**Background**

Freestyle pilots build small camera quadcopters around 3.5-inch propellers and crash them often. They buy the motors, electronics, cameras and battery separately. They need a bare airframe kit with a seat for each of these.

**Goals**

- Carry four motors so that the craft handles alike in pitch and roll. Each motor pulls with up to 5 N.
- Carry a 110 g battery and a 50 g action camera at full throttle, when they press down with seven times their weight.
- Survive a 50 N knock at a motor, from any direction.
- Let a broken motor support be changed by removing no more than four screws besides the motor's own, with the boards left in place.
- Give access to the controller's USB socket without tools.
- Shield the boards from grass and still let air reach them.

**Constraints**

- Without propellers, the frame fits in 160 x 160 mm and stands no more than 60 mm high. It weighs under 100 g.
- Seen from above, the body stays at least 1.5 mm outside the discs of 88.9 mm propellers.
- Motors: M2 screws on 9 or 12 mm circles.
- Controller (up to 32 mm square) and video transmitter (up to 30 mm square): M2 screws on 20 or 25.5 mm squares.
- Flight camera: 20 mm wide and high, reaching 10 mm ahead of its side screws and 14 mm behind. It tilts from 10 to 40 degrees.
- Action camera: two 3 mm fingers of 15 mm diameter on an M5 bolt.
- Battery strap 15 mm wide, XT30 plug of 10.2 x 5.2 mm, antenna stem of 3 to 3.5 mm.
- Outdoor use, with constant motor vibration.
- 400 kits a year from a small sheet-cutting and printing workshop. It stocks no carbon-fibre sheet and can't print rubber-like material.

# The design

**What the propellers leave for the body**

Equal handling in pitch and roll asks for the motors on a square. A stretched layout would give a longer body more room, but the two axes would then respond differently.

The body's width sets the size of the square. The larger board pattern puts holes 12.75 mm from the centreline. Add 1.1 mm for the hole and 1.35 mm of edge, and the floor is 15.2 mm in half width. A bumper round the tail brings that to 15.7 mm. With 2 mm of air and a propeller radius of 44.45 mm, each motor must stand 62.15 mm from the centreline. I put the motors 88 mm from the centre on the diagonals, which is 62.2 mm each way. With the motor pads the plan is then about 145 mm square.

**Arms that come out alone**

A one-piece cross is the lightest layout, but one broken arm would mean stripping the whole craft. Four separate arms can be clamped by the board screws, which saves parts, but then changing an arm disturbs the boards. So each arm has two M2 screws of its own, 17.7 mm apart, and is clamped between a 2.5 mm bottom plate and a 3 mm floor. The screws run from below into press nuts in the floor. With two screws out, the arm draws out.

The roots meet at 45-degree shoulders with 0.04 mm between neighbours. A 50 N side knock at the motor loads the outer screw with 50 x 80.9 / 17.7 = 229 N. Over a 2 mm screw in a 3.5 mm arm that is 33 MPa of bearing pressure. The arm's holes are 2.1 mm, so the arm can swivel by only about 0.3 degrees before the screws stop it.

The controller's screws are countersunk into the underside of the floor and locked by plain nuts on top. The arms cover their heads, so the builder must choose the 20 or 25.5 mm pattern before the arms go on.

**How strong the arms are, and in what**

The arm is 3.5 mm thick and 8.8 mm wide at the root, tapering to 6 mm before the motor pad. The weakest section is at the outer screw hole, where 6.7 mm of width is left. If the plate edges give no help, full thrust causes 5 x 63.3 / (6.7 x 3.5² / 6) = 23 MPa there.

The shop stocks phenolic laminate, which routes cleanly and bears that easily. The 50 N knock is another matter. Upward or downward it causes 231 MPa, more than phenolic laminate takes. Stiffness is also poor: at about 7 GPa an arm yields roughly 1 mm for every 3 N, so a 17 g motor on it rings near 65 Hz.

A thicker arm would help, but four of them already weigh 16 g (8.1 cm² x 0.35 cm x 1.4 g/cm³ each). I keep the outline and make arms, plates and camera sides of T700 carbon twill laminate. It is about a tenth denser, at 1.55 g/cm³, which brings the four arms to 18 g.

Each arm is cut with the weave along it. At about 50 GPa it then yields 1 mm for 3 x 50 / 7 = 21 N, and the motor rings near 65 x √(50 / 7) = 174 Hz. The laminate breaks in bending at about 500 MPa, 2.2 times what the knock causes. That sum leaves out the notch effect of the screw hole and the suddenness of a crash, so no kit may be sold until an arm has withstood the 50 N knock.

**A camera taller than its bay**

At 40 degrees the rear lower corner of the flight camera lies 14 sin 40 + 10 cos 40 = 16.7 mm under its pivot. The front upper corner rises 14.1 mm above it. A closed bay would have to be 30.8 mm high. I open the floor and split the front of the deck into two legs, with gaps 20.6 mm wide where the camera swings, and let the corners pass through. The bay is then 23 mm high. The controller's screws stand 17 mm above the floor, which leaves 6 mm up to the deck.

The camera sits between two silicone cheeks in 2 mm laminate sides. The cheeks damp vibration and hold the tilt by friction. The sides stand on tabs in floor and deck and need no screws.

**Deck, posts and action camera**

Eight aluminium 6061-T6 posts, 3.5 mm across, join floor and deck. The nose pair is hexagonal. At full throttle the battery presses with 0.11 x 9.81 x 7 = 7.6 N. In the middle of the 45 mm span between posts, that bends the 2 mm deck to 7.6 x 45 / 4 / 17.7 = 5 MPa. A 1.5 mm EPDM pad gives the battery grip.

The action camera's two fingers go between three prongs of a PA12 mount, in gaps of 3.3 mm. An M5 x 18 bolt squeezes them against a nut held captive in the far prong. If the camera's centre is 30 mm from the hinge, friction must hold 0.05 x 9.81 x 7 x 0.03 = 0.10 N m.

**Side covers without screws**

Screwed covers would need a key to reach the USB socket. Each fairing instead clips onto two posts from the side. A rubbery print could stretch over the posts, but the shop can't make one, so the PA12 clips have jaws 0.8 mm thick with a 2.8 mm mouth for the 3.5 mm post. The fairing stands on the floor, and pointed ears on the deck lie in its pockets and locate it. A scoop at the front and three vents behind let air through.

**Making 400 sets**

- Arms, plates and camera sides are bought in, routed to outline by a cutter of carbon laminate, as the shop stocks no such sheet. A round cutter can't leave a sharp inner corner, so the tabs and their slots have relieved corners.
- Fairings, mount, antenna holder and tail tray are sintered from nylon powder. That suits their undercuts and needs no mould.
- The cheeks are compression moulded, the posts turned and tapped, the pad laser cut.
- Screws, nuts, transmitter spacers and a cable tie for the antenna are bought. All the screws have a locking patch against vibration.

**Wires and leads**

Three wires from each motor enter through a port 5.5 mm wide under the fairing's skirt. The battery plug slides along the floor and through a tunnel in the tail tray. The antenna leaves above it, in a sprung collet.

**Order of assembly and service**

Press nuts and the controller's screws go into the floor first, then the arms, bottom plate and arm screws. Posts, tail tray and transmitter screws follow. The camera sides stand in the floor with their cheeks in. The deck comes down with the antenna holder hooked on, then the action camera mount and the pad. The fairings clip on next, and the clamp nut and bolt go in last.

**Check against the brief**

- Handling: met for the motors' leverage, 62.2 mm about both axes. Alike handling isn't shown yet: action camera and battery lie along the body and add more inertia in pitch than in roll. Both inertias must be worked out.
- Thrust of 5 N: met, 23 MPa. The arm yields 5 / 21 = 0.24 mm.
- Payload: met for the deck, 5 MPa against about 500. The hinge's grip is to be tested.
- Knock of 50 N: to be tested. By the sum it causes 231 MPa, and carbon laminate takes about 500 MPa.
- Changing an arm: met, two screws besides the motor's own, boards left in place.
- USB without tools: met by layout. The pull, estimated at 15 N, is to be tested.
- Shielding and cooling: to be tested.
- Outdoor use: not met yet. The screws are of blackened steel, which rusts in the wet, and must change to stainless.
- Vibration: open. The screws have locking patches, but the motors pass the arms' 174 Hz at 174 x 60 = 10,440 rpm, so the shaking must be measured in flight.
- Size: met, about 145 x 145 mm and 52.4 mm high.
- Mass: about 91 g by estimate, 51 g of it carbon laminate (32.7 cm³ x 1.55 g/cm³), to be weighed.
- Propeller clearance: met, 2.1 mm at the tail tray.
- Motor and board patterns: met. There is room for a 36 mm controller and a 33.5 mm transmitter.
- Flight camera: met, 10 to 40 degrees, with one screw a side. Cameras with two screws a side reach only 10 to 16 degrees. The cheeks' grip on the tilt has still to be tried under vibration.
- Action camera, strap and plug: met, with gaps of 3.3 mm, slots of 16 mm and a tunnel of 11 x 5.7 mm.
- Antenna: met. Stems up to 3.2 mm hold only with a cable tie, and each kit has one.

The other weak spots are my own trade-offs. The centres of the outer press nuts lie only 4.5 mm from the floor's edge, so the knock test must be made on a built frame, sideways too. Changing the controller's screw pattern means taking the arms off. PA12 skirts and jaws damp less in a crash than a soft print would.

design.py (build123d, millimetres) builds the pieces and their assembly, and ends with product, the parts list, where each made piece names the folder of its shop programs. Its other words: bodies: what moves as one, the first standing still; joins: how the copies of a body hold; joints: a tree, each at 0 in the pose drawn; order: each copy with the way it comes from, and how far; show: about six seconds of the product at work; comes_out: pulls right out; carries: the load of its use; yearly: how many are made in a year; spec: the ratings, loads, sizes and flows of such a product; tools: tool points with their payload. Part 1 of 2:

FILE: design.py
"""True-X frame kit for a 3.5-inch FPV quadcopter. The nose points to -y, the craft's left side to +x."""

import math

from build123d import *


# Materials
CARBON = "T700 carbon twill laminate"  # in phenolic laminate the arms would be too soft to fly and would break in a crash
PRINTED = "PA12"
PAD_MATERIAL = "rubber EPDM"

# Layers, from the floor up
CAP_HEAD = 2  # the frame stands on the heads of its arm screws
BOTTOM_T, ARM_T, MIDDLE_T, TOP_T, PAD_T = 2.5, 3.5, 3, 2, 1.5
POST_L = 23
BOTTOM_Z = CAP_HEAD
ARM_Z = BOTTOM_Z + BOTTOM_T
MIDDLE_Z = ARM_Z + ARM_T
FLOOR_Z = MIDDLE_Z + MIDDLE_T
TOP_Z = FLOOR_Z + POST_L
DECK_Z = TOP_Z + TOP_T
EDGE_BREAK = 0.3  # chamfer round the upper face of arms, floor and deck
LEAD_IN = 0.4  # at the mouths of sleeves and jaws

# M2 fasteners
M2, M2_PITCH = 2, 0.4
M2_CLEAR, M2_PRINTED = 2.2, 2.4  # clearance holes, drilled and printed
BUTTON_D, BUTTON_H, BUTTON_KEY = 3.5, 1.3, 1.3
ARM_SCREW_L = 10
STACK_SCREW_L, VTX_SCREW_L = 20, 14  # their free ends are the studs of the boards
SUNK_HEAD_D, SUNK_KEY, COUNTERSINK_D = 2.24 * M2, 1.3, 4.6  # ISO 10642: the stack screws lie flush under the floor
STACK_NUT_AF, STACK_NUT_H = 4, 1.6
SHORT_SCREW_L, LONG_SCREW_L = 6, 8
PRESS_NUT_D, PRESS_NUT_H = 4.6, 1.3
PRESS_HOLE, PRESS_KNURL_L = 3.2, 1.8
KNURL_TIP_D, KNURL_ROOT_D, KNURL_TEETH = 3.3, 3.1, 16
SPACER_D, SPACER_H = 3.5, 5  # lifts the transmitter over the rails of the tray

# Posts: x and y of the left one of each pair
NOSE_POST, FRONT_POST, TAIL_POST = (12.5, -63.5), (12, -26.6), (11, 57)
MID_POST = (9.1, 18.4)  # under the round holes of the pad
POSTS = (NOSE_POST, FRONT_POST, MID_POST, TAIL_POST)
POST_D = 3.5  # across the flats on the nose posts
POST_CHAMFER = 0.15
POST_THREAD_L, POST_DRILL_L, POST_DRILL_D = 6, 8, 1.6
SLEEVE_BORE = POST_D + 0.4
JAW_BORE, JAW_MOUTH, JAW_T = POST_D - 0.08, POST_D - 0.7, 0.8  # sprung jaws that grip a post

# Board positions: 20 and 25.5 mm square patterns for flight controller and video transmitter
SMALL_STACK, LARGE_STACK = 20, 25.5
STACK_Y = -1.5  # boards up to 36 mm square lie between the scoops and the mid posts
VTX_Y = 38  # units up to 33.5 mm square lie between the mid and the tail posts

# Arm, along its own x from the centre of the frame
MOTOR_R = 176 / 2
ARM_ANGLES = (-45, 45, 135, 225)
MOTOR_CIRCLES = (9, 12)  # bolt circles of 14xx to 20xx motors, M2
MOTOR_SLOT_W = M2_CLEAR
SHAFT_RELIEF_D = 4.8  # leaves a web of 1 mm and a whole seat for the screw heads on the 9 mm circle
ROOT_GAP = 0.02  # between a shoulder and the plane on which it butts against its neighbour
ROOT_TIP = 1.2  # half the width of the blunt point
SHANK_ROOT_W, SHANK_NECK_W, MOTOR_PAD_W = 8.8, 6, 15.4
INNER_BOLT, OUTER_BOLT = 5, 17.5  # x and y of an arm's two screws
ARM_HOLE_D = 2.1  # in arm and bottom plate, close on these screws so that a knock can't swivel the arm
ROOT_SET_BACK = ROOT_GAP * math.sqrt(2)
ARM_OUTLINE = [  # x, y, corner radius
    (ROOT_TIP + ROOT_SET_BACK, ROOT_TIP, 0.5),
    (SHANK_ROOT_W / 2 + ROOT_SET_BACK, SHANK_ROOT_W / 2, 1), (34, SHANK_ROOT_W / 2, 20),
    (MOTOR_R - 10.5, SHANK_NECK_W / 2, 2.5), (MOTOR_R - 6.8, MOTOR_PAD_W / 2, 4),
    (MOTOR_R + 6.7, MOTOR_PAD_W / 2, 5), (MOTOR_R + 11, 2.8, 0.7), (MOTOR_R + 6.2, 1.3, 1.2)]

# Bottom plate
WAIST_HALF = 19.5
LOBE_HALF = OUTER_BOLT + 4.5  # the edge distance of the outer screws and their press nuts, in both plates
LOBE_ROOT, LOBE_START = 12, 14.5  # clear of the ports of the motor wires
WAIST = [(LOBE_HALF, -LOBE_START, 3), (WAIST_HALF, -LOBE_ROOT, 3), (WAIST_HALF, LOBE_ROOT, 3), (LOBE_HALF, LOBE_START, 3)]
BOTTOM_FRONT = -24.3
NOTCH_X, NOTCH_Y = 12.5, 15.6  # lets the key reach the screws of mid posts and transmitter
BOTTOM_OUTLINE = [
    (NOTCH_X, -NOTCH_Y, 3.2), (NOTCH_X, BOTTOM_FRONT, 1.2), (LOBE_HALF, BOTTOM_FRONT, 6), *WAIST,
    (LOBE_HALF, LOBE_HALF, 4.5), (NOTCH_X, LOBE_HALF, 1.2), (NOTCH_X, NOTCH_Y, 3.2)]
CENTRE_HOLE_D = 5

# Middle plate: the long floor
FLOOR_HALF = 15.2
SWING_HALF = 10.3  # the corners of the tilted 20 mm flight camera dip into the floor and rise between the legs
MIDDLE_OUTLINE = [
    (5.8, -62.6, 1.5), (7, -66.2, 0.6), (FLOOR_HALF, -66.2, 2), (FLOOR_HALF, -33.5, 3), (WAIST_HALF, -29, 3), (LOBE_HALF, -20, 8), *WAIST,
    (LOBE_HALF, 22, 6), (FLOOR_HALF, 31, 3), (FLOOR_HALF, 52.5, 4), (13.7, 56.5, 4), (13.7, 65, 2.5)]
CAMERA_WELL = [(SWING_HALF, -53.5, 1.2), (SWING_HALF, -39, 6), (7.5, -32.5, 2.5)]
VTX_WINDOW = (8, 15, 2.5)  # width, length, corner

# Top plate
DECK_HALF, DECK_SHOULDER = 13.3, 14.5
EAR_X, EAR_Y, EAR_HALF = 18.2, 14, 5.4  # four pointed ears that lie in the tabs of the fairings
LEG_INNER, LEG_END, BRIDGE_Y = 9.6, -66.4, -44.7
DECK_END, DECK_NOTCH_Y = 60.5, 56
EAR_ROOT = (13.7, 19)
LEG_EDGE = [  # of deck and mount
    (SWING_HALF, -60.4, 4), (LEG_INNER, -62.6, 4), (LEG_INNER, LEG_END, 2.7), (FLOOR_HALF, LEG_END, 2.7), (15, -38.5, 8), (DECK_SHOULDER, -35.5, 8)]
TOP_OUTLINE = [
    (7.2, BRIDGE_Y + 0.7, 1.5), (SWING_HALF, -46.2, 1.5), *LEG_EDGE,
    (DECK_SHOULDER, -24, 3), (DECK_HALF, -EAR_Y - EAR_HALF, 1.2), (EAR_X, -EAR_Y, 0.8), (DECK_HALF, -EAR_Y + EAR_HALF, 1.2),
    (DECK_HALF, EAR_Y - EAR_HALF, 1.2), (EAR_X, EAR_Y, 0.8), (*EAR_ROOT, 1.2), (12.6, 38, 20),
    (15, 52, 10), (15, DECK_END, 2), (7.8, DECK_END, 1.2), (6, DECK_NOTCH_Y, 1.5)]
DECK_WINDOWS = [(-34, 10, 10, 2.5), (-18.5, 11, 7, 2.5), (20.5, 3.6, 33, 1.7), (44.5, 7, 8, 2.5)]  # y, width, length, corner
TIE_SLOT_AT, TIE_SLOT_L, TIE_SLOT_W = (7, 34), 11, 2.8  # through pad and deck

# Battery pad
PAD_OUTLINE = [
    (0, -11.3, 3), (DECK_HALF, -5.8, 1), (DECK_HALF, EAR_Y - EAR_HALF, 1), (EAR_X, EAR_Y, 0.8),
    (*EAR_ROOT, 1), (11.9, 38, 12), (13, 43.4, 0.7), (8, 44, 6), (2.9, 42.4, 2),
    (2.9, 27.5, 0.5), (2.1, 26, 0.5), (2.1, 3.8, 2), (6, -3, 0.7), (4.4, -4.2, 0.7), (0, 0.5, 0.5)]
PAD_HOLE_D, PAD_SLOT_CORNER = 4, 1

# Camera cage, in y and z
CAMERA_GAP = 20.2  # for a 20 mm flight camera
CHEEK_FLANGE_T, CAGE_T, CHEEK_LIP_T, CHEEK_LIP = 1.4, 2, 0.9, 0.6
CAGE_X = CAMERA_GAP / 2 + CHEEK_FLANGE_T
CAGE_FRONT = NOSE_POST[1] + POST_D / 2 + 0.4  # clears the corners of the hexagon post
FLOOR_TAB_Y, DECK_TAB_Y, TAB_L = -56.5, -41, 4  # the deck's slot lies behind the root of its leg
TAB_SHORT, TAB_CORNER = 0.2, 0.4  # the tabs end inside the plates
TAB_RELIEF_R, TAB_RELIEF_OUT = 0.8, 0.55  # reliefs for the cutter at the roots of the tabs
TAB_SIDE_PLAY, TAB_END_PLAY = 0.15, 0.1  # the sides of a tab are the uncut faces of the sheet
TAB_SLOT_W, TAB_SLOT_L = CAGE_T + TAB_SIDE_PLAY, TAB_L + TAB_END_PLAY
SLOT_RELIEF_R, SLOT_RELIEF_INSET = 0.5, 0.3  # clear the corners of a slot for its square tab
DECK_TAB_FRONT, DECK_TAB_REAR, DECK_TAB_TOP = DECK_TAB_Y - TAB_L / 2, DECK_TAB_Y + TAB_L / 2, DECK_Z - TAB_SHORT
CAGE_OUTLINE = [
    (CAGE_FRONT, FLOOR_Z, 0.5), (-38, FLOOR_Z, 0.5), (-39, FLOOR_Z + 2, 1), (-46.3, FLOOR_Z + 3.5, 2), (-44.5, 21.5, 10),
    (-41.2, 31, 3), (DECK_TAB_REAR, TOP_Z - 1, 1), (DECK_TAB_REAR, DECK_TAB_TOP, TAB_CORNER), (DECK_TAB_FRONT, DECK_TAB_TOP, TAB_CORNER),
    (DECK_TAB_FRONT, TOP_Z, 0), (-58, TOP_Z, 0.5), (CAGE_FRONT, 26.5, 2)]
CHEEK_WINDOW = [(-59, 14.2, 1.5), (-50, 14.2, 1.5), (-47.5, 21.5, 10), (-44.4, 32.2, 1.5), (-54.4, 32.2, 1.5), (-59.3, 23, 10)]
CHEEK_FLANGE = [(-60.4, 12.2, 2.5), (-47.4, 12.2, 1.5), (-45, 19.5, 10), (-39.6, 33.7, 1), (-55.3, 33.7, 1.5), (-60.8, 23, 10)]
CAMERA_PIVOT, CAMERA_HOLE_D = (-51.5, 23.3), 1.8  # tilt axis of the flight camera; the soft hole grips its M2 screw
UPPER_CAMERA_HOLE, LOWER_CAMERA_SLOT, LOWER_SLOT_L = (-51.3, 29.8), (-54.3, 16.8), 3.2  # a second screw a side fixes a low tilt
FLANGE_SLOTS, FLANGE_SLOT_L, FLANGE_SLOT_W = [(-49.8, 29.8), (-53.3, 16.8)], 5.6, 2.3

# Action camera mount: three-prong GoPro interface, heights above the deck
MOUNT_T, MOUNT_ROUND = 1.8, 1
MOUNT_OUTLINE = [  # the legs share the edge of the deck's, clear of the tilted flight camera
    (7.2, BRIDGE_Y - 0.6, 1.5), (SWING_HALF, -50, 5), *LEG_EDGE, (DECK_SHOULDER, -23.2, 2.8)]
MID_PRONG_T, PRONG_GAP, SIDE_PRONG_T, PRONG_ROUND, PRONG_COVE = 2.8, 3.3, 4.1, 0.7, 1.6
PRONG_INNER = MID_PRONG_T / 2 + PRONG_GAP
PRONG_OUTER = PRONG_INNER + SIDE_PRONG_T
FINGER_R, FINGER_PLAY = 7.5, 0.4  # the floors of the gaps are dished for the fingers
HINGE_Y, HINGE_H, HINGE_BORE = -37.4, MOUNT_T + FINGER_R + 0.1, 5.2
PRONG_FOOT = 0.5
PRONG_BACK = [(-42.8, 15.6, 2.5), (-39, 16.5, 6), (-34.6, 16.2, 4), (-27, 8, 10), (-25.8, PRONG_FOOT, 0)]
SIDE_PRONG = [(BRIDGE_Y, PRONG_FOOT, 0), (BRIDGE_Y, 10.6, 1), (-43.7, 12.2, 1), *PRONG_BACK]
MID_PRONG = [(BRIDGE_Y, PRONG_FOOT, 0), (BRIDGE_Y + 0.6, 12.5, 6), *PRONG_BACK]
RECESS_D, RECESS_DEPTH, MOUTH_BREAK = 9.4, 2.5, 0.3
SPOT_FACE_D = BUTTON_D + 0.6
NUT_AF, NUT_H = 8, 4.7
NUT_POCKET_AF = NUT_AF + 0.3
GUARD_FROM, GUARD_R, GUARD_SPAN = 2.8, 5.9, 8.4  # two ribs behind the nut shield its catch
CATCH_T, CATCH_W, CATCH_SLIT = 0.8, 2.6, 0.7  # a sprung finger keeps the nut captive
BARB, BARB_L, BARB_PLAY = 0.5, 1.2, 0.3
M5, M5_PITCH = 5, 0.8
BOLT_L, BOLT_HEAD_D, BOLT_HEAD_H, BOLT_KEY = 18, 9, 1.5, 3
BOLT_SEAT_X = PRONG_OUTER - RECESS_DEPTH
BOLT_TURNS = (BOLT_L - 2 * BOLT_SEAT_X) / M5_PITCH  # until it leaves its nut

# Fairing
FAIRING_WALL, FAIRING_INNER, FAIRING_LAND = 1.3, DECK_SHOULDER + 0.35, 0.9
BELLY_Z, CREASE_BAND = 22, 1.5  # the widest line; the upright band under the crease
CREASE_ROUND, RIM_ROUND, VENT_BREAK = 0.8, 0.5, 0.2  # edges of the creases, of front rim and scoop, and of the vents
FRONT_RIM_Y = -31  # solid ahead of this
FAIRING_ROWS = [  # y, height of the upper edge, x and z of the crease, x of the belly, x at the floor
    (-38, 37.8, 16.3, 31.8, 16.5, 16.3),
    (-26, 37.7, 18.2, 32.2, 18.8, 17.6),
    (-13, 36.5, 19.8, 32.7, 21.3, 19.0),
    (0, 36.0, 20.4, 33.0, 22.3, 19.6),
    (13, 36.3, 20.2, 33.3, 22.2, 19.5),
    (26, 36.9, 19.4, 33.2, 21.2, 18.8),
    (38, 37.0, 18.1, 32.6, 19.6, 17.6)]
FAIRING_FOOT_Y = -32.9
FAIRING_SIDE = [  # y, z, corner radius
    (FAIRING_FOOT_Y, FLOOR_Z, 0), (33, FLOOR_Z, 1), (36.6, 13, 3), (36.6, 27, 20), (35, 32.6, 2), (27.6, 38.4, 0),
    (-29, 38.4, 0), (-35.6, 36.4, 4), (-34.8, 31, 8), (FAIRING_FOOT_Y, 26.5, 8)]
SCOOP_SIDE = [(-38, 14.3, 0), (-12.2, 15.7, 3), (-12.2, 26.1, 3), (-38, 26.7, 0)]  # y, z, corner radius; it flares toward the nose
SCOOP_MOUTH, SCOOP_T = (16, FAIRING_FOOT_Y), 1.1  # x and y where its floor starts to rise, and that floor's thickness
SCOOP_END = (17.6, -20.2)
VENT_AT, VENT_STEP, VENT_COUNT = (10.9, 23.9), (4.1, 0.4), 3
VENT_L, VENT_W, VENT_SLANT, VENT_BOW = 8.4, 1.4, 24, 0.4
POINT_FOOT, POINT_TOP, POINT_ROUND = 32.5, DECK_Z + 1.4, 0.8  # the pointed tabs
STRAP_SLOT_L, STRAP_SLOT_W, STRAP_SLOT_CORNER = 16, 3, 1  # beside the deck, between the tabs, for a 15 mm battery strap
POINT_WALL, EAR_PLAY = 1.4, 0.45  # along x
SKIRT_OUTLINE = [
    (FAIRING_INNER, FAIRING_FOOT_Y, 0), (18.3, FAIRING_FOOT_Y, 0.8), (24, -15, 25), (35, -3.6, 1.5),
    (30, 20.4, 1.5), (27.6, 23.2, 2), (22.4, 26, 3), (20.4, 29.5, 1), (FAIRING_INNER, 29.5, 0)]
SKIRT_SECTION = [(18.5, 2.7), (27, 1.8), (36, 1.4)]  # x and thickness at root, middle and tip
SKIRT_ROUND = 0.5
FRONT_CLIP_Z = 19
MID_CLIP_Z, MID_WEB_Z = 26, 30
CLIP_TOP = TOP_Z - 0.2  # clips and ear pockets slide in under the deck
CLIP_SLIT_W, CLIP_SLIT_L = 0.8, 3.7  # from the post's axis into the web, so that the jaws are long enough to spring
WEB_T = CLIP_SLIT_W + 2 * JAW_T
WIRE_PORT_Y, WIRE_PORT_W, WIRE_PORT_H, WIRE_PORT_END = 9.5, 5.5, 1.8, 23.5  # three motor wires enter under the skirt
NUT_RELIEF_D, NUT_RELIEF_H = PRESS_NUT_D + 0.6, PRESS_NUT_H + 0.3

# Antenna holder
HOLDER_R, HOLDER_H, HOLDER_PLAY, CAP_T, SOFT_EDGE = 4.3, 7.5, 0.3, 1, 0.6
HOLDER_END = TAIL_POST[1] + HOLDER_R
NECK_OUTLINE = [(5.4, DECK_NOTCH_Y + 0.3, 1), (7.2, HOLDER_END, 0)]
CAP_OUTLINE = [(0, 49.3, 8), (6.4, 51.6, 1), (6.8, 54.2, 1), (8.4, 56, 1.5), (8.6, 59.2, 1), (11.4, 59.8, 0.5), (11.4, HOLDER_END + 0.6, 0.8)]
HOLDER_FRONT, HOLDER_CORNER = TAIL_POST[1] - POST_D / 2, 1.2  # flat and flush with the posts, to clear the transmitter
COAX_BAY_END, COAX_BAY_CORNER = 59, 1  # room for the antenna's lead to turn down; its sides are the inner jaws
ANTENNA_AT, ANTENNA_RISE, ANTENNA_L = (60, 30.9), 20, 8  # y and z of the socket's root, its angle and length
ANTENNA_BORE, ANTENNA_GRIP = 3.6, 3.2  # a collet of four fingers for a stem of 3 to 3.5 mm
SOCKET_D, SOCKET_BEAD_D, SOCKET_BEAD_L = 5.4, 6.2, 1.2  # a cable tie behind the bead draws the fingers onto the stem
GRIP_LAND_L, GRIP_TAPER_L, FINGER_SLIT_W, FINGER_L = 0.4, 1.3, 0.6, 5.8

# Tail tray
TRAY_HALF, TRAY_END, TRAY_H, TRAY_CORNER, TRAY_UNDERCUT = 15.7, 67, 6.6, 3, 1
TRAY_RIM, TRAY_DECK_H, TRAY_DECK_FRONT = 1.8, 5.6, 53
SEAM_Y, SEAM_DEPTH = 61.2, 0.4  # a vee down each side, ahead of the corner
TRAY_RAIL_FRONT, TRAY_FRONT, SILL_INNER, SILL_H = 41, 22.5, 7.3, 2  # two sills carry the transmitter's spacers
PLUG_W, PLUG_H, PLUG_WALL = 11, 5.7, 1.1  # an XT30 plug, 10.2 x 5.2, slides on the floor between the sills and through this tunnel
SPACER_RELIEF_D = SPACER_D + 0.4  # for spacers on the larger pattern; leaves 1 mm of rail
TRAY_INNER, TRAY_WELL_END, PLUG_HOOD = TRAY_HALF - TRAY_RIM, TRAY_END - 2 * TRAY_RIM, PLUG_W / 2 + PLUG_WALL
TRAY_OUTLINE = [(TRAY_HALF, TRAY_RAIL_FRONT, 0), (TRAY_HALF, TRAY_END, TRAY_CORNER)]
TRAY_WELL = [(TRAY_INNER, TRAY_RAIL_FRONT, 0), (TRAY_INNER, TRAY_WELL_END, 2), (PLUG_HOOD, TRAY_WELL_END, 0), (PLUG_HOOD, TRAY_DECK_FRONT, 0)]
TRAY_BAY = [(TRAY_INNER, TRAY_RAIL_FRONT, 0), (TRAY_INNER, TRAY_DECK_FRONT, 1)]
SILL_OUTLINE = [
    (SILL_INNER, TRAY_FRONT, 2), (TRAY_HALF - TRAY_UNDERCUT, TRAY_FRONT, 2), (TRAY_HALF - TRAY_UNDERCUT, TRAY_DECK_FRONT, 0),
    (PLUG_W / 2, TRAY_DECK_FRONT, 0), (SILL_INNER, 49, 0)]

UPRIGHT = (Align.CENTER, Align.CENTER, Align.MIN)


def both_sides(half):
    """A whole outline from its half on +x."""
    return [*half, *((-x, y, r) for x, y, r in reversed(half) if x)]


def pair(at):
    """A place on the left side, and its twin on the right."""
    return [at, (-at[0], at[1])]


def square(side, y=0):
    """The four holes of a square pattern on the centreline."""
    return [(sx * side / 2, y + sy * side / 2) for sy in (-1, 1) for sx in (1, -1)]


def rounded(corners):
    """A face through corners (x, y, radius)."""
    with BuildSketch(mode=Mode.PRIVATE) as sketch:
        with BuildLine():
            Polyline([c[:2] for c in corners], close=True)
        make_face()
        for x, y, radius in corners:
            if radius:
                fillet(sketch.vertices().sort_by_distance((x, y, 0))[0], radius)
    face = sketch.face()
    return face if face.normal_at().Z > 0 else -face


POST_HOLES = [at for post in POSTS for at in pair(post)]
NUT_HOLES = square(2 * INNER_BOLT) + square(2 * OUTER_BOLT)
STACK_HOLES = square(SMALL_STACK, STACK_Y) + square(LARGE_STACK, STACK_Y)
VTX_HOLES = square(SMALL_STACK, VTX_Y) + square(LARGE_STACK, VTX_Y)
FLOOR_SLOTS, DECK_SLOTS = (pair((CAGE_X + CAGE_T / 2, y)) for y in (FLOOR_TAB_Y, DECK_TAB_Y))


def tab_slot():
    """The slot for a tab of a cage side, with relieved corners."""
    with BuildSketch(mode=Mode.PRIVATE) as slot:
        Rectangle(TAB_SLOT_W, TAB_SLOT_L)
        with GridLocations(TAB_SLOT_W - 2 * SLOT_RELIEF_INSET, TAB_SLOT_L - 2 * SLOT_RELIEF_INSET, 2, 2):
            Circle(SLOT_RELIEF_R)
    return slot.face()


def break_edge(part):
    """Chamfers the outline of a plate's upper face."""
    chamfer(part.faces().sort_by(Axis.Z)[-1].outer_wire().edges(), EDGE_BREAK)


def make_arm():
    """The root butts against both neighbours and has two screws of its own; with those out, the arm draws out of the built frame."""
    small, large = MOTOR_CIRCLES
    with BuildPart() as arm:
        with BuildSketch():
            add(rounded([*ARM_OUTLINE, *((x, -y, r) for x, y, r in reversed(ARM_OUTLINE))]))
            with Locations(*[(bolt * math.sqrt(2), 0) for bolt in (INNER_BOLT, OUTER_BOLT)]):
                Circle(ARM_HOLE_D / 2, mode=Mode.SUBTRACT)
            with Locations((MOTOR_R, 0)):
                Circle(SHAFT_RELIEF_D / 2, mode=Mode.SUBTRACT)
                with PolarLocations((small + large) / 4, 4, start_angle=45):
                    SlotCenterToCenter((large - small) / 2, MOTOR_SLOT_W, mode=Mode.SUBTRACT)
        extrude(amount=ARM_T)
        break_edge(arm)
        chamfer(arm.faces().sort_by(Axis.Z)[-1].inner_wires().sort_by_distance((MOTOR_R, 0, ARM_T))[0].edges(), EDGE_BREAK)
    return arm.part


def make_bottom_plate():
    with BuildPart() as plate:
        with BuildSketch():
            add(rounded(both_sides(BOTTOM_OUTLINE)))
            Circle(CENTRE_HOLE_D / 2, mode=Mode.SUBTRACT)
            with Locations(*NUT_HOLES):
                Circle(ARM_HOLE_D / 2, mode=Mode.SUBTRACT)
        extrude(amount=BOTTOM_T)
    return plate.part


def make_middle_plate():
    with BuildPart() as plate:
        with BuildSketch():
            add(rounded(both_sides(MIDDLE_OUTLINE)))
            Circle(CENTRE_HOLE_D / 2, mode=Mode.SUBTRACT)
            add(rounded(both_sides(CAMERA_WELL)), mode=Mode.SUBTRACT)
            with Locations((0, VTX_Y)):
                RectangleRounded(*VTX_WINDOW, mode=Mode.SUBTRACT)
            with Locations(*FLOOR_SLOTS):
                add(tab_slot(), mode=Mode.SUBTRACT)
            with Locations(*POST_HOLES, *VTX_HOLES):
                Circle(M2_CLEAR / 2, mode=Mode.SUBTRACT)
            with Locations(*NUT_HOLES):
                Circle(PRESS_HOLE / 2, mode=Mode.SUBTRACT)
        extrude(amount=MIDDLE_T)
        break_edge(plate)
        # The stack screws and their nuts go on either pattern, and have no part in the arm clamp
        for at in STACK_HOLES:
            with Locations(Location((*at, 0), (180, 0, 0))):
                CounterSinkHole(M2_CLEAR / 2, COUNTERSINK_D / 2, counter_sink_angle=90)
    return plate.part


def make_top_plate():
    with BuildPart() as plate:
        with BuildSketch():
            add(rounded(both_sides(TOP_OUTLINE)))
            for y, width, length, corner in DECK_WINDOWS:
                with Locations((0, y)):
                    RectangleRounded(width, length, corner, mode=Mode.SUBTRACT)
            with Locations(*pair(TIE_SLOT_AT)):
                SlotOverall(TIE_SLOT_L, TIE_SLOT_W, rotation=90, mode=Mode.SUBTRACT)
            with Locations(*DECK_SLOTS):
                add(tab_slot(), mode=Mode.SUBTRACT)
            with Locations(*POST_HOLES):
                Circle(M2_CLEAR / 2, mode=Mode.SUBTRACT)
        extrude(amount=TOP_T)
        break_edge(plate)
    return plate.part


def make_battery_pad():
    with BuildPart() as pad:
        with BuildSketch():
            add(rounded(both_sides(PAD_OUTLINE)))
            with Locations(*pair(MID_POST)):
                Circle(PAD_HOLE_D / 2, mode=Mode.SUBTRACT)
            with Locations(*pair(TIE_SLOT_AT)):
                RectangleRounded(TIE_SLOT_W, TIE_SLOT_L, PAD_SLOT_CORNER, mode=Mode.SUBTRACT)
        extrude(amount=PAD_T)
    return pad.part


def make_cage_side():
    """Lies flat: its x and y are the frame's y and z."""
    with BuildPart() as side:
        with BuildSketch():
            add(rounded(CAGE_OUTLINE))
            with Locations((FLOOR_TAB_Y, FLOOR_Z)):
                RectangleRounded(TAB_L, 2 * (MIDDLE_T - TAB_SHORT), TAB_CORNER)
            with Locations((FLOOR_TAB_Y, FLOOR_Z - TAB_RELIEF_OUT)), GridLocations(TAB_L + 2 * TAB_RELIEF_OUT, 0, 2, 1):
                Circle(TAB_RELIEF_R, mode=Mode.SUBTRACT)
            with Locations((DECK_TAB_FRONT - TAB_RELIEF_R, TOP_Z)):
                Circle(TAB_RELIEF_R, mode=Mode.SUBTRACT)
            add(rounded(CHEEK_WINDOW), mode=Mode.SUBTRACT)
        extrude(amount=CAGE_T)
    return side.part


def make_left_cheek():
    """A soft grommet: flange inside the cage, neck in its window, lip outside. x = 0 is the face on the camera."""
    neck_end = CHEEK_FLANGE_T + CAGE_T
    with BuildPart() as cheek:
        with BuildSketch(Plane.YZ):
            add(rounded(CHEEK_FLANGE))
        extrude(amount=CHEEK_FLANGE_T)
        with BuildSketch(Plane.YZ.offset(CHEEK_FLANGE_T)):
            add(rounded(CHEEK_WINDOW))
        extrude(amount=CAGE_T)
        with BuildSketch(Plane.YZ.offset(neck_end)):
            add(rounded(CHEEK_WINDOW))
            offset(amount=CHEEK_LIP)
        extrude(amount=CHEEK_LIP_T)
        chamfer(cheek.faces().sort_by(Axis.X)[-1].edges(), CHEEK_LIP)
        with BuildSketch(Plane.YZ):
            with Locations(*FLANGE_SLOTS):
                SlotOverall(FLANGE_SLOT_L, FLANGE_SLOT_W)
        extrude(amount=CHEEK_FLANGE_T, mode=Mode.SUBTRACT)
        with BuildSketch(Plane.YZ):
            with Locations(CAMERA_PIVOT, UPPER_CAMERA_HOLE):
                Circle(CAMERA_HOLE_D / 2)
            with Locations(LOWER_CAMERA_SLOT):
                SlotOverall(LOWER_SLOT_L, CAMERA_HOLE_D)
        extrude(amount=neck_end + CHEEK_LIP_T, mode=Mode.SUBTRACT)
    return cheek.part


def make_right_cheek():
    with BuildPart() as cheek:
        add(mirror(make_left_cheek(), Plane.YZ, mode=Mode.PRIVATE))
    return cheek.part


def tap_both_ends():
    """Blind M2 holes in the ends of a post."""
    point = POST_DRILL_D / 2 / math.tan(math.radians(59))
    for end, way in ((0, 1), (POST_L, -1)):
        hole = [(0, 0), (M2 / 2 + POST_CHAMFER, 0), (M2 / 2, POST_CHAMFER), (M2 / 2, POST_THREAD_L), (POST_DRILL_D / 2, POST_THREAD_L),
                (POST_DRILL_D / 2, POST_DRILL_L), (0, POST_DRILL_L + point)]
        revolve(Plane.XZ * rounded([(r, end + way * depth, 0) for r, depth in hole]), Axis.Z, mode=Mode.SUBTRACT)


def make_standoff():
    with BuildPart() as post:
        with BuildSketch():
            Circle(POST_D / 2)
        extrude(amount=POST_L)
        chamfer(post.edges().filter_by(GeomType.CIRCLE), POST_CHAMFER)
        tap_both_ends()
    return post.part


def make_nose_post():
    with BuildPart() as post:
        with BuildSketch():
            RegularPolygon(POST_D / 2, 6, major_radius=False)
        extrude(amount=POST_L)
        end_r, reach = POST_D / 2 - POST_CHAMFER, 1
        with BuildSketch(Plane.XZ):
            Polygon((0, 0), (end_r, 0), (end_r + reach, reach), (end_r + reach, POST_L - reach), (end_r, POST_L), (0, POST_L), align=None)
        revolve(axis=Axis.Z, mode=Mode.INTERSECT)
        tap_both_ends()
    return post.part


def prong(outline, x, thickness):
    """One prong of the mount, with rounded edges."""
    with BuildPart(mode=Mode.PRIVATE) as blade:
        with BuildSketch(Plane.YZ.offset(x)):
            add(rounded(outline))
        extrude(amount=thickness)
        rims = [e for face in blade.faces().filter_by(Plane.YZ) for e in face.edges()]
        fillet([e for e in rims if e.center().Z > MOUNT_T], PRONG_ROUND)
    return blade.part


def make_camera_mount():
    hinge = (HINGE_Y, HINGE_H)
    side_prong = prong(SIDE_PRONG, PRONG_INNER, SIDE_PRONG_T)
    with BuildPart() as base:
        with BuildSketch():
            add(rounded(both_sides(MOUNT_OUTLINE)))
        extrude(amount=MOUNT_T)
        fillet(base.faces().sort_by(Axis.Z)[-1].edges(), MOUNT_ROUND)

    # The blend from an outer prong into its leg; the gaps stay clear for the camera's fingers
    with BuildPart() as cove:
        with Locations((0, HINGE_Y)):
            Box(4 * PRONG_OUTER, 4 * PRONG_OUTER, MOUNT_T, align=UPRIGHT)
        add(side_prong)
        fillet(cove.faces().filter_by(Plane.XY).sort_by(Axis.Z)[1].inner_wires()[0].edges(), PRONG_COVE)
        with BuildSketch(Plane.XY.offset(MOUNT_T)):
            add(base.faces().sort_by(Axis.Z)[-1].moved(Location((0, 0, -MOUNT_T))))
        extrude(amount=2 * PRONG_COVE, mode=Mode.INTERSECT)
        split(bisect_by=Plane.YZ.offset(PRONG_INNER + SIDE_PRONG_T / 2))

    with BuildPart() as mount:
        add(base.part)
        add(side_prong)
        add(cove.part)
        split(bisect_by=Plane.YZ)
        mirror(about=Plane.YZ)
        add(prong(MID_PRONG, -MID_PRONG_T / 2, MID_PRONG_T))
        # Hinge bore, dished gaps, and the recess for the head of the bolt
        with BuildSketch(Plane.YZ):
            with Locations(hinge):
                Circle(HINGE_BORE / 2)
        extrude(amount=PRONG_OUTER, both=True, mode=Mode.SUBTRACT)
        with Locations(*[(side * (PRONG_INNER - PRONG_GAP / 2), *hinge) for side in (1, -1)]):
            Cylinder(FINGER_R + FINGER_PLAY, PRONG_GAP, rotation=(0, 90, 0), mode=Mode.SUBTRACT)
        with BuildSketch(Plane.YZ.offset(BOLT_SEAT_X)):
            with Locations(hinge):
                Circle(RECESS_D / 2)
        extrude(amount=RECESS_DEPTH, mode=Mode.SUBTRACT)
        near_face = mount.faces().filter_by(Plane.YZ).sort_by_distance((PRONG_OUTER, HINGE_Y, HINGE_H + RECESS_D / 2 + 1))[0]
        chamfer(near_face.inner_wires()[0].edges(), MOUTH_BREAK)
        # Guard ribs, pocket and catch for the nut
        root_x, flat_y, tip_y = -BOLT_SEAT_X, HINGE_Y + NUT_POCKET_AF / 2, HINGE_Y + NUT_AF / 2 - BARB
        barb_x = root_x - NUT_H - BARB_PLAY
        end_x = barb_x - BARB_L
        with BuildSketch(Plane.YZ.offset(-PRONG_OUTER)):
            with Locations(hinge):
                Circle(GUARD_R)
            with Locations((HINGE_Y + GUARD_FROM, HINGE_H)):
                Rectangle(GUARD_R, GUARD_SPAN, align=(Align.MIN, Align.CENTER), mode=Mode.INTERSECT)
        extrude(amount=end_x + PRONG_OUTER)
        with BuildSketch(Plane.YZ.offset(root_x)):
            with Locations(hinge):
                RegularPolygon(NUT_POCKET_AF / 2, 6, major_radius=False, rotation=30)
                Rectangle(NUT_POCKET_AF / 2 + CATCH_T + CATCH_SLIT, CATCH_W + 2 * CATCH_SLIT, align=(Align.MIN, Align.CENTER))
        extrude(amount=end_x - root_x, mode=Mode.SUBTRACT)
        with BuildSketch(Plane.YZ.offset(-PRONG_OUTER)):
            with Locations(hinge):
                Rectangle(2 * GUARD_R, CATCH_W + 2 * CATCH_SLIT, align=(Align.MIN, Align.CENTER))
        extrude(amount=end_x + PRONG_OUTER, mode=Mode.SUBTRACT)
        with BuildSketch(Plane.XY.offset(HINGE_H)):
            Polygon((root_x, flat_y + CATCH_T), (end_x, flat_y + CATCH_T), (end_x, flat_y), (barb_x, tip_y), (barb_x, flat_y), (root_x, flat_y),
                    align=None)
        extrude(amount=CATCH_W / 2, both=True)
        # Screw holes
        with BuildSketch():
            with Locations(*pair(NOSE_POST), *pair(FRONT_POST)):
                Circle(M2_PRINTED / 2)
        extrude(amount=MOUNT_T, mode=Mode.SUBTRACT)
        with BuildSketch(Plane.XY.offset(MOUNT_T)):
            with Locations(*pair(FRONT_POST)):
                Circle(SPOT_FACE_D / 2)
        extrude(amount=PRONG_COVE, mode=Mode.SUBTRACT)
    return mount.part


def post_bore(diameter, length):
    """The bore of a sleeve that slides down a post, with its lead-in."""
    with BuildPart(mode=Mode.PRIVATE) as bore:
        Cylinder(diameter / 2, length, align=UPRIGHT)
        Cone(diameter / 2 + LEAD_IN, diameter / 2, LEAD_IN, align=UPRIGHT)
    return bore.part


def clip_gap():
    """The room between the jaws of a clip that opens toward -x: flared mouth, seat and slit."""
    throat = math.sqrt(JAW_BORE**2 - JAW_MOUTH**2) / 2 + LEAD_IN / 2
    with BuildSketch(mode=Mode.PRIVATE) as gap:
        Circle(JAW_BORE / 2)
        Polygon((0, JAW_MOUTH / 2), (-throat, JAW_MOUTH / 2), (-throat - POST_D, JAW_MOUTH / 2 + POST_D / 2),
                (-throat - POST_D, -JAW_MOUTH / 2 - POST_D / 2), (-throat, -JAW_MOUTH / 2), (0, -JAW_MOUTH / 2), align=None)
        with Locations((CLIP_SLIT_L / 2, 0)):
            SlotOverall(CLIP_SLIT_L, CLIP_SLIT_W)
    return gap.face()


def fairing_hull(wall=0):
    """The fairing's outer body: a flat shoulder above a crease and a round belly below. With wall, the room inside it."""
    with BuildPart(mode=Mode.PRIVATE) as hull:
        for y, top, crease_x, crease_z, belly_x, floor_x in FAIRING_ROWS:
            edge, crease = Vector(FAIRING_INNER + FAIRING_LAND, top), Vector(crease_x, crease_z)
            belly_top = Vector(crease_x - wall, crease_z - CREASE_BAND - wall / 3)
            floor, back = Vector(floor_x - wall, FLOOR_Z - 1 - wall / 2), FAIRING_INNER - 5 * wall
            if wall:
                along = (edge - crease).normalized()
                inward = Vector(-along.Y, along.X) * wall
                edge, crease = edge + inward + along * wall, crease - Vector(wall, wall / 2)
            with BuildSketch(Plane.XZ.offset(-y * (1 + wall / 100))):
                with BuildLine():
                    ThreePointArc(floor, (belly_x - wall, BELLY_Z), belly_top)
                    Polyline(belly_top, crease, edge, (back, edge.Y), (back, floor.Y), floor)
                make_face()
        loft()
    return hull.part


def ear(y, grow):
    """The plan of one of the deck's ears, with its point moved out by grow."""
    half = EAR_HALF * (EAR_X + grow - FAIRING_INNER) / (EAR_X - DECK_HALF)
    return [(FAIRING_INNER, y - half), (EAR_X + grow, y), (FAIRING_INNER, y + half)]


def beyond_scoop_floor(depth, end):
    """In plan, all that lies outside a line at that depth under the scoop's floor, from the nose back to y = end."""
    (mouth_x, mouth_y), (end_x, end_y) = SCOOP_MOUTH, SCOOP_END
    front, far = SCOOP_SIDE[0][0], SKIRT_SECTION[-1][0]
    rise = (end_x - mouth_x) / (end_y - mouth_y)
    return rounded([(mouth_x - depth, front, 0), (far, front, 0), (far, end, 0), (mouth_x - depth + rise * (end - mouth_y), end, 0),
                    (mouth_x - depth, mouth_y, 0)])


def make_left_fairing():
    """Clips onto the two inner posts from the side, and pulls off by hand to reach the boards and their USB socket."""
    outside, skin_x, scoop_top = 40, FAIRING_INNER + FAIRING_LAND / 4, SCOOP_SIDE[-1][1]
    widest = (max(row[4] for row in FAIRING_ROWS), 0, BELLY_Z)
    clips = ((FRONT_POST, FRONT_CLIP_Z, FRONT_CLIP_Z), (MID_POST, MID_CLIP_Z, MID_WEB_Z))
    with BuildPart() as scoop:
        with BuildSketch(Plane.YZ):
            add(rounded(SCOOP_SIDE))
        extrude(amount=outside)
        with BuildSketch():
            add(beyond_scoop_floor(0, 0))
        extrude(amount=outside, mode=Mode.INTERSECT)
        with BuildSketch(Plane.YZ):
            add(rounded(SCOOP_SIDE))
            with Locations((SCOOP_END[1], 0)):
                Rectangle(outside, outside, align=(Align.MIN, Align.MIN), mode=Mode.INTERSECT)
        extrude(amount=outside)

    with BuildPart() as room:
        add(fairing_hull(FAIRING_WALL))
        # What stays solid inside the skin: the back of the scoop, the front rim and the webs to the clips
        with BuildSketch():
            add(beyond_scoop_floor(SCOOP_T, SCOOP_END[1]))
        extrude(amount=scoop_top + SCOOP_T, mode=Mode.SUBTRACT)
        with BuildSketch(Plane.YZ):
            with Locations((FRONT_RIM_Y, 0)):
                Rectangle(outside, outside, align=(Align.MAX, Align.MIN))
            for (_, y), _, web_z in clips:
                with Locations((y, web_z)):
                    Rectangle(WEB_T, CLIP_TOP - web_z, align=(Align.CENTER, Align.MIN))
        extrude(amount=outside, mode=Mode.SUBTRACT)

    root, middle, tip = ((x, FLOOR_Z + thickness) for x, thickness in SKIRT_SECTION)
    with BuildPart() as skirt:
        with BuildSketch(Plane.XY.offset(FLOOR_Z)):
            add(rounded(SKIRT_OUTLINE))
        extrude(amount=root[1] - FLOOR_Z)
        with BuildSketch(Plane.XZ):
            with BuildLine():
                ThreePointArc(root, middle, tip)
                Polyline(tip, (tip[0], BELLY_Z), (root[0], BELLY_Z), root)
            make_face()
        extrude(amount=outside, both=True, mode=Mode.SUBTRACT)
        slope = skirt.faces().sort_by(SortBy.AREA)[-2:].filter_by(GeomType.CYLINDER)[0]
        fillet([e for e in slope.edges() if e.center().X > root[0] + SKIRT_ROUND], SKIRT_ROUND)

    with BuildPart() as fairing:
        add(fairing_hull())
        fillet([e for e in fairing.edges() if e.length > outside and e.center().X > skin_x and e.center().Z > BELLY_Z], CREASE_ROUND)
        with BuildSketch(Plane.YZ):
            add(rounded(FAIRING_SIDE))
        extrude(amount=outside, mode=Mode.INTERSECT)
        # Scoop and window; their lip and the front rim above it are rounded
        add(scoop.part, mode=Mode.SUBTRACT)
        belly = fairing.faces().sort_by_distance(widest)[0]
        lip = belly.edges().filter_by_position(Axis.Z, SCOOP_SIDE[0][1], scoop_top).filter_by_position(Axis.Y, FRONT_RIM_Y, 0)
        rim = [e for e in fairing.edges() if e.center().Y < FRONT_POST[1] and e.center().Z > scoop_top and e.bounding_box().min.X > skin_x]
        fillet([*lip, *rim], RIM_ROUND)
        add(skirt.part)
        # Pointed tabs round the ears of the deck
        with BuildSketch(Plane.XY.offset(POINT_TOP)) as tabs:
            for y in (-EAR_Y, EAR_Y):
                Polygon(*ear(y, EAR_PLAY + POINT_WALL), align=None)
            fillet(tabs.vertices().group_by(Axis.X)[-1], POINT_ROUND)
        extrude(amount=POINT_FOOT - POINT_TOP)
        add(room.part, mode=Mode.SUBTRACT)
        # Pockets for the ears, and the notch for the battery strap
        with BuildSketch(Plane.XY.offset(CLIP_TOP)):
            for y in (-EAR_Y, EAR_Y):
                Polygon(*ear(y, EAR_PLAY), align=None)
            with Locations((DECK_HALF, 0)):
                RectangleRounded(2 * STRAP_SLOT_W, STRAP_SLOT_L, STRAP_SLOT_CORNER)
        extrude(amount=2 * (POINT_TOP - CLIP_TOP), mode=Mode.SUBTRACT)
        # Vents
        with BuildSketch(Plane.YZ):
            with BuildLine(mode=Mode.PRIVATE) as gill:
                SagittaArc((0, VENT_L / 2), (0, -VENT_L / 2), VENT_BOW)
            with Locations(*[(VENT_AT[0] + k * VENT_STEP[0], VENT_AT[1] + k * VENT_STEP[1]) for k in range(VENT_COUNT)]):
                SlotArc(gill.edge(), VENT_W, rotation=VENT_SLANT)
        extrude(amount=outside, mode=Mode.SUBTRACT)
        chamfer([e for wire in fairing.faces().sort_by_distance(widest)[0].inner_wires() for e in wire.edges()], VENT_BREAK)
        # Clips on the two inner posts
        for (x, y), clip_z, web_z in clips:
            with BuildSketch(Plane.XY.offset(clip_z)):
                with Locations((x, y)):
                    Circle(JAW_BORE / 2 + JAW_T)
                    Rectangle(FAIRING_INNER - x, WEB_T, align=(Align.MIN, Align.CENTER))
            extrude(amount=CLIP_TOP - clip_z)
            with BuildSketch(Plane.XY.offset(clip_z)):
                with Locations((x, y)):
                    add(clip_gap())
            extrude(amount=CLIP_TOP - clip_z, mode=Mode.SUBTRACT)
        # Ways for the motor wires, and room for the outer press nuts
        with BuildSketch(Plane.XZ.offset(WIRE_PORT_Y), Plane.XZ.offset(-WIRE_PORT_Y)):
            Polygon((0, FLOOR_Z), (WIRE_PORT_END, FLOOR_Z), (WAIST_HALF, FLOOR_Z + WIRE_PORT_H), (0, FLOOR_Z + WIRE_PORT_H), align=None)
        extrude(amount=WIRE_PORT_W / 2, both=True, mode=Mode.SUBTRACT)
        with BuildSketch(Plane.XY.offset(FLOOR_Z)):
            for y in (-OUTER_BOLT, OUTER_BOLT):
                SlotCenterPoint((FAIRING_INNER, y), (OUTER_BOLT, y), NUT_RELIEF_D)
        extrude(amount=NUT_RELIEF_H, mode=Mode.SUBTRACT)
    return fairing.part


def make_right_fairing():
    with BuildPart() as fairing:
        add(mirror(make_left_fairing(), Plane.YZ, mode=Mode.PRIVATE))
    return fairing.part


def antenna_socket():
    """A collet along z: four fingers with a bead outside and a lip inside."""
    bead_z, outer, bore, grip = ANTENNA_L - SOCKET_BEAD_L, SOCKET_D / 2, ANTENNA_BORE / 2, ANTENNA_GRIP / 2
    land_z = ANTENNA_L - LEAD_IN - GRIP_LAND_L
    with BuildPart(mode=Mode.PRIVATE) as socket:
        with BuildSketch(Plane.XZ):
            Polygon((bore, 0), (outer, 0), (outer, bead_z), (SOCKET_BEAD_D / 2, bead_z), (SOCKET_BEAD_D / 2, ANTENNA_L), (bore, ANTENNA_L),
                    (grip, ANTENNA_L - LEAD_IN), (grip, land_z), (bore, land_z - GRIP_TAPER_L), align=None)
        revolve(axis=Axis.Z)
        for angle in (45, -45):
            with BuildSketch(Plane.XZ.rotated((0, 0, angle))):
                with Locations((0, ANTENNA_L)):
                    SlotOverall(2 * FINGER_L, FINGER_SLIT_W, rotation=90)
            extrude(amount=SOCKET_BEAD_D, both=True, mode=Mode.SUBTRACT)
    return socket.part

def make_antenna_holder():
    """Grips the tail posts in open jaws; its cap hooks over the deck and keeps it up."""
    x, y = TAIL_POST
    base_z, cap_z = TOP_Z - HOLDER_PLAY - HOLDER_H, DECK_Z
    rise = math.radians(ANTENNA_RISE)
    socket = Plane((0, *ANTENNA_AT), x_dir=(1, 0, 0), z_dir=(0, math.cos(rise), math.sin(rise)))
    with BuildPart() as holder:
        with BuildSketch(Plane.XY.offset(base_z)) as block:
            with Locations((0, y)):
                SlotCenterToCenter(2 * x, 2 * HOLDER_R)
            with Locations((0, HOLDER_FRONT)):
                Rectangle(4 * x, HOLDER_R, align=(Align.CENTER, Align.MAX), mode=Mode.SUBTRACT)
            fillet(block.vertices().group_by(Axis.Y)[0], HOLDER_CORNER)
        extrude(amount=HOLDER_H)
        fillet(holder.faces().sort_by(Axis.Z)[0].edges(), SOFT_EDGE)
        # Jaws round the posts, and the bay for the antenna's lead between them
        with Locations(*[(*at, base_z) for at in pair(TAIL_POST)]):
            add(post_bore(JAW_BORE, HOLDER_H), mode=Mode.SUBTRACT)
        with BuildSketch(Plane.XY.offset(base_z)):
            with Locations(*pair(TAIL_POST)):
                Rectangle(JAW_MOUTH, HOLDER_R, align=(Align.CENTER, Align.MAX))
            with Locations((0, COAX_BAY_END)):
                RectangleRounded(2 * (x - JAW_T) - JAW_BORE, 2 * HOLDER_R, COAX_BAY_CORNER, align=(Align.CENTER, Align.MAX))
        extrude(amount=HOLDER_H, mode=Mode.SUBTRACT)
        # Neck through the notch of the deck
        with BuildSketch(Plane.XY.offset(TOP_Z - HOLDER_PLAY)):
            add(rounded(both_sides(NECK_OUTLINE)))
        extrude(amount=cap_z - TOP_Z + HOLDER_PLAY)
        with BuildSketch(Plane.XY.offset(cap_z)):
            add(rounded(both_sides(CAP_OUTLINE)))
        extrude(amount=CAP_T)
        with BuildSketch(socket):
            Circle(ANTENNA_BORE / 2)
        extrude(amount=HOLDER_R, both=True, mode=Mode.SUBTRACT)
        with Locations(socket):
            add(antenna_socket())
    return holder.part


def make_tail_tray():
    """Bumper round the tail, guide of the battery lead, and seat of the video transmitter."""
    with BuildPart() as tray:
        with BuildSketch():
            add(rounded(both_sides(TRAY_OUTLINE)))
        extrude(amount=TRAY_H)
        underside = tray.faces().sort_by(Axis.Z)[0]
        chamfer(underside.edges().sort_by(Axis.Y)[1:], TRAY_UNDERCUT, SILL_H, reference=underside)
        fillet(tray.faces().sort_by(Axis.Z)[-1].edges().sort_by(Axis.Y)[1:], SOFT_EDGE)
        with BuildSketch(Plane.XY.offset(TRAY_DECK_H)):
            add(rounded(both_sides(TRAY_WELL)))
        extrude(amount=TRAY_H, mode=Mode.SUBTRACT)
        with BuildSketch():
            add(rounded(both_sides(TRAY_BAY)))
            with Locations(*pair((TRAY_HALF, SEAM_Y))):
                RegularPolygon(SEAM_DEPTH, 4)
        extrude(amount=TRAY_H, mode=Mode.SUBTRACT)
        with BuildSketch():
            add(rounded(SILL_OUTLINE))
            mirror(about=Plane.YZ)
        extrude(amount=SILL_H)
        with Locations((0, TRAY_DECK_FRONT, 0)):
            Box(PLUG_W, TRAY_END - TRAY_DECK_FRONT, PLUG_H, align=(Align.CENTER, Align.MIN, Align.MIN), mode=Mode.SUBTRACT)
        with BuildSketch(Plane.XY.offset(SILL_H)):
            with Locations(*square(LARGE_STACK, VTX_Y)[2:]):
                Circle(SPACER_RELIEF_D / 2)
        extrude(amount=TRAY_H, mode=Mode.SUBTRACT)
        with BuildSketch():
            with Locations(*VTX_HOLES):
                Circle(M2_CLEAR / 2)
        extrude(amount=SILL_H, mode=Mode.SUBTRACT)
        with Locations(*pair(TAIL_POST)):
            add(post_bore(SLEEVE_BORE, TRAY_H), mode=Mode.SUBTRACT)
    return tray.part


def screw(d, length, head, key, socket_depth):
    """A socket screw from the half section of its head (radius, height, corner radius)."""
    tip = 0.12 * d
    with BuildPart() as part:
        with BuildSketch(Plane.XZ):
            add(rounded([(0, -length, 0), (d / 2 - tip, -length, 0), (d / 2, tip - length, 0), (d / 2, 0, 0), *head, (0, head[-1][1], 0)]))
        revolve(axis=Axis.Z)
        with BuildSketch(Plane.XY.offset(head[-1][1])):
            RegularPolygon(key / 2, 6, major_radius=False)
        extrude(amount=-socket_depth, mode=Mode.SUBTRACT)
    return part.part


def make_cap_screw(length):
    """ISO 4762 form, M2."""
    return screw(M2, length, [(1.9, 0, 0), (1.9, CAP_HEAD - 0.2, 0), (1.7, CAP_HEAD, 0)], 1.5, 1.1)


def make_button_screw(length):
    """ISO 7380 form, M2."""
    return screw(M2, length, [(BUTTON_D / 2, 0, 0), (BUTTON_D / 2, BUTTON_H, 0.9)], BUTTON_KEY, 0.9)


def make_stack_screw():
    """ISO 10642 M2; its origin is the middle of the head's top."""
    cone, tip = (SUNK_HEAD_D - M2) / 2, 0.1 * M2
    with BuildPart() as part:
        with BuildSketch(Plane.XZ):
            Polygon((0, -STACK_SCREW_L), (M2 / 2 - tip, -STACK_SCREW_L), (M2 / 2, tip - STACK_SCREW_L), (M2 / 2, -cone), (SUNK_HEAD_D / 2, 0), (0, 0),
                    align=None)
        revolve(axis=Axis.Z)
        with BuildSketch():
            RegularPolygon(SUNK_KEY / 2, 6, major_radius=False)
        extrude(amount=-0.8, mode=Mode.SUBTRACT)
    return part.part


def make_clamp_bolt():
    return screw(M5, BOLT_L, [(BOLT_HEAD_D / 2, 0, 0), (BOLT_HEAD_D / 2, BOLT_HEAD_H, 0.4)], BOLT_KEY, 2)


def nut(d, across_flats, height):
    corner = 0.1 * d
    with BuildPart() as part:
        Cylinder(across_flats / 2 + 1.5 * corner, height, align=UPRIGHT)
        chamfer(part.edges().filter_by(GeomType.CIRCLE), 1.4 * corner)
        with BuildSketch():
            RegularPolygon(across_flats / 2, 6, major_radius=False)
            Circle(d / 2, mode=Mode.SUBTRACT)
        extrude(amount=height, mode=Mode.INTERSECT)
    return part.part


def make_board_spacer():
    with BuildPart() as spacer:
        Cylinder(SPACER_D / 2, SPACER_H, align=UPRIGHT)
        chamfer(spacer.edges().filter_by(GeomType.CIRCLE), POST_CHAMFER)
        Hole(M2 / 2)
    return spacer.part


def make_stack_nut():
    """ISO 4032 M2."""
    return nut(M2, STACK_NUT_AF, STACK_NUT_H)


def make_clamp_nut():
    """ISO 4032 M5."""
    return nut(M5, NUT_AF, NUT_H)


def make_press_nut():
    with BuildPart() as part:
        Cylinder(PRESS_NUT_D / 2, PRESS_NUT_H, align=UPRIGHT)
        chamfer(part.faces().sort_by(Axis.Z)[-1].edges(), 0.3)
        with BuildSketch():
            Polygon(*(Vector(d / 2, 0).rotate(Axis.Z, 180 * k / KNURL_TEETH) for k, d in enumerate([KNURL_TIP_D, KNURL_ROOT_D] * KNURL_TEETH)),
                    align=None)
        extrude(amount=-PRESS_KNURL_L)
        Hole(M2 / 2)
    return part.part


if __name__ == "__main__":
    arm, cage_side, nose_post, standoff = make_arm(), make_cage_side(), make_nose_post(), make_standoff()
    arm_screw, stack_screw = make_cap_screw(ARM_SCREW_L), make_stack_screw()
    vtx_screw, tail_screw = make_cap_screw(VTX_SCREW_L), make_cap_screw(SHORT_SCREW_L)
    long_screw, short_screw = make_button_screw(LONG_SCREW_L), make_button_screw(SHORT_SCREW_L)
    press_nut, stack_nut, board_spacer = make_press_nut(), make_stack_nut(), make_board_spacer()
    upward, sunk_z = (180, 0, 0), MIDDLE_Z + (COUNTERSINK_D - SUNK_HEAD_D) / 2
    assembly = Compound(children=[
        Location((0, 0, MIDDLE_Z)) * make_middle_plate(),  # Middle plate-1
        *[Location((0, 0, ARM_Z), (0, 0, angle)) * arm for angle in ARM_ANGLES],  # Arm
        Location((0, 0, BOTTOM_Z)) * make_bottom_plate(),  # Bottom plate-1
        Location((0, 0, TOP_Z)) * make_top_plate(),  # Top plate-1
        *[Location((*at, FLOOR_Z)) * nose_post for at in POST_HOLES[:2]],  # Nose post
        *[Location((*at, FLOOR_Z)) * standoff for at in POST_HOLES[2:]],  # Standoff
        *[Location(Plane.YZ.offset(x)) * cage_side for x in (CAGE_X, -CAGE_X - CAGE_T)],  # Cage side
        Location((CAMERA_GAP / 2, 0, 0)) * make_left_cheek(),  # Left cheek-1
        Location((-CAMERA_GAP / 2, 0, 0)) * make_right_cheek(),  # Right cheek-1
        Location((0, 0, 0)) * make_left_fairing(),  # Left fairing-1
        Location((0, 0, 0)) * make_right_fairing(),  # Right fairing-1
        Location((0, 0, DECK_Z)) * make_camera_mount(),  # Camera mount-1
        Location((0, 0, DECK_Z)) * make_battery_pad(),  # Battery pad-1
        Location((0, 0, 0)) * make_antenna_holder(),  # Antenna holder-1
        Location((0, 0, FLOOR_Z)) * make_tail_tray(),  # Tail tray-1
        *[Location((*at, FLOOR_Z)) * press_nut for at in NUT_HOLES],  # Press nut
        *[Location((*at, sunk_z), upward) * stack_screw for at in STACK_HOLES[:4]],  # Stack screw
        *[Location((*at, FLOOR_Z)) * stack_nut for at in STACK_HOLES[:4]],  # Stack nut
        *[Location((*at, BOTTOM_Z), upward) * arm_screw for at in NUT_HOLES],  # Arm screw
        *[Location((*at, MIDDLE_Z), upward) * vtx_screw for at in VTX_HOLES[:4]],  # Transmitter screw
        *[Location((*at, FLOOR_Z + SILL_H)) * board_spacer for at in VTX_HOLES[:4]],  # Board spacer
        *[Location((*at, MIDDLE_Z), upward) * long_screw for at in POST_HOLES],  # Post screw
        *[Location((*at, DECK_Z + MOUNT_T)) * long_screw for at in POST_HOLES[:4]],  # Post screw
        *[Location((*at, DECK_Z)) * short_screw for at in pair(MID_POST)],  # Deck screw
        *[Location((*at, DECK_Z)) * tail_screw for at in pair(TAIL_POST)],  # Tail screw
        Location((BOLT_SEAT_X, HINGE_Y, DECK_Z + HINGE_H), (0, 90, 0)) * make_clamp_bolt(),  # Clamp bolt-1
        Location(Plane.YZ.offset(-BOLT_SEAT_X - NUT_H)) * Location((HINGE_Y, DECK_Z + HINGE_H, 0), 30) * make_clamp_nut(),  # Clamp nut-1
    ])


def copies(piece, first, last):
    return [f"{piece}-{k}" for k in range(first, last + 1)]


def thread(male, d, pitch, start, end):
    return {"male": male, "d": d, "pitch": pitch, "from": [0, 0, start], "to": [0, 0, end]}


BLACK, GREY, DARK_GREY = "#1d1e20 plastic", "#70757e plastic", "#34363b plastic"
POST_THREADS = [thread(False, M2, M2_PITCH, 0, POST_THREAD_L), thread(False, M2, M2_PITCH, POST_L, POST_L - POST_THREAD_L)]
ABOVE, BELOW = [0, 0, 1], [0, 0, -1]
HINGE = [0, HINGE_Y, DECK_Z + HINGE_H]
MOTORS = [(MOTOR_R * math.cos(math.radians(angle)), MOTOR_R * math.sin(math.radians(angle))) for angle in ARM_ANGLES]
MOTOR_THRUST, BATTERY_KG, ACTION_CAMERA_KG = 5, 0.11, 0.05
GRAVITY, FULL_THROTTLE = 9.81, 7  # four motors pull a craft of 0.3 kg up with seven times its weight
PAYLOADS = [("Camera mount-1", HINGE, ACTION_CAMERA_KG), ("Battery pad-1", [0, EAR_Y, DECK_Z + PAD_T], BATTERY_KG)]

# The kit is sold without motors, boards, cameras and battery, so it has no drives, supply rails or cables.
# Each kit also has a cable tie for the antenna, packed loose and not drawn or listed here.
product = {
    "name": "3.5-inch FPV quadcopter frame kit",
    "yearly": 400,
    "pieces": {
        "Arm": {"folder": "arm", "material": CARBON, "finish": BLACK},
        "Middle plate": {"folder": "middle_plate", "material": CARBON, "finish": BLACK},
        "Bottom plate": {"folder": "bottom_plate", "material": CARBON, "finish": BLACK},
        "Top plate": {"folder": "top_plate", "material": CARBON, "finish": BLACK},
        "Cage side": {"folder": "cage_side", "material": CARBON, "finish": BLACK},
        "Nose post": {"folder": "nose_post", "material": "aluminium 6061-T6", "finish": "black anodise", "threads": POST_THREADS},
        "Standoff": {"folder": "standoff", "material": "aluminium 6061-T6", "finish": "black anodise", "threads": POST_THREADS},
        "Left cheek": {"folder": "left_cheek", "material": "silicone", "finish": "#55585d rubber"},
        "Right cheek": {"folder": "right_cheek", "material": "silicone", "finish": "#55585d rubber"},
        "Left fairing": {"folder": "left_fairing", "material": PRINTED, "finish": GREY},
        "Right fairing": {"folder": "right_fairing", "material": PRINTED, "finish": GREY},
        "Camera mount": {"folder": "camera_mount", "material": PRINTED, "finish": GREY},
        "Antenna holder": {"folder": "antenna_holder", "material": PRINTED, "finish": DARK_GREY},
        "Tail tray": {"folder": "tail_tray", "material": PRINTED, "finish": GREY},
        "Battery pad": {"folder": "battery_pad", "material": PAD_MATERIAL, "finish": "#cfd0ce rubber"},
        "Press nut": {"bought": "knurled press nut M2", "material": "steel", "finish": "zinc steel", "grams": 0.2,
                      "threads": [thread(False, M2, M2_PITCH, PRESS_NUT_H, -PRESS_KNURL_L)]},
        # Every screw is bought with a locking patch on its thread, against the shaking of the motors
        "Stack screw": {"bought": f"ISO10642 M2x{STACK_SCREW_L}", "finish": "blackened steel"},
        "Stack nut": {"bought": "ISO4032 M2", "finish": "zinc steel"},
        "Arm screw": {"bought": f"ISO4762 M2x{ARM_SCREW_L}", "finish": "blackened steel"},
        "Transmitter screw": {"bought": f"ISO4762 M2x{VTX_SCREW_L}", "finish": "blackened steel"},
        "Tail screw": {"bought": f"ISO4762 M2x{SHORT_SCREW_L}", "finish": "blackened steel"},
        "Post screw": {"bought": f"button head socket screw M2x{LONG_SCREW_L}", "material": "steel", "finish": "blackened steel", "grams": 0.25,
                       "threads": [thread(True, M2, M2_PITCH, 0, -LONG_SCREW_L)]},
        "Deck screw": {"bought": f"button head socket screw M2x{SHORT_SCREW_L}", "material": "steel", "finish": "blackened steel", "grams": 0.2,
                       "threads": [thread(True, M2, M2_PITCH, 0, -SHORT_SCREW_L)]},
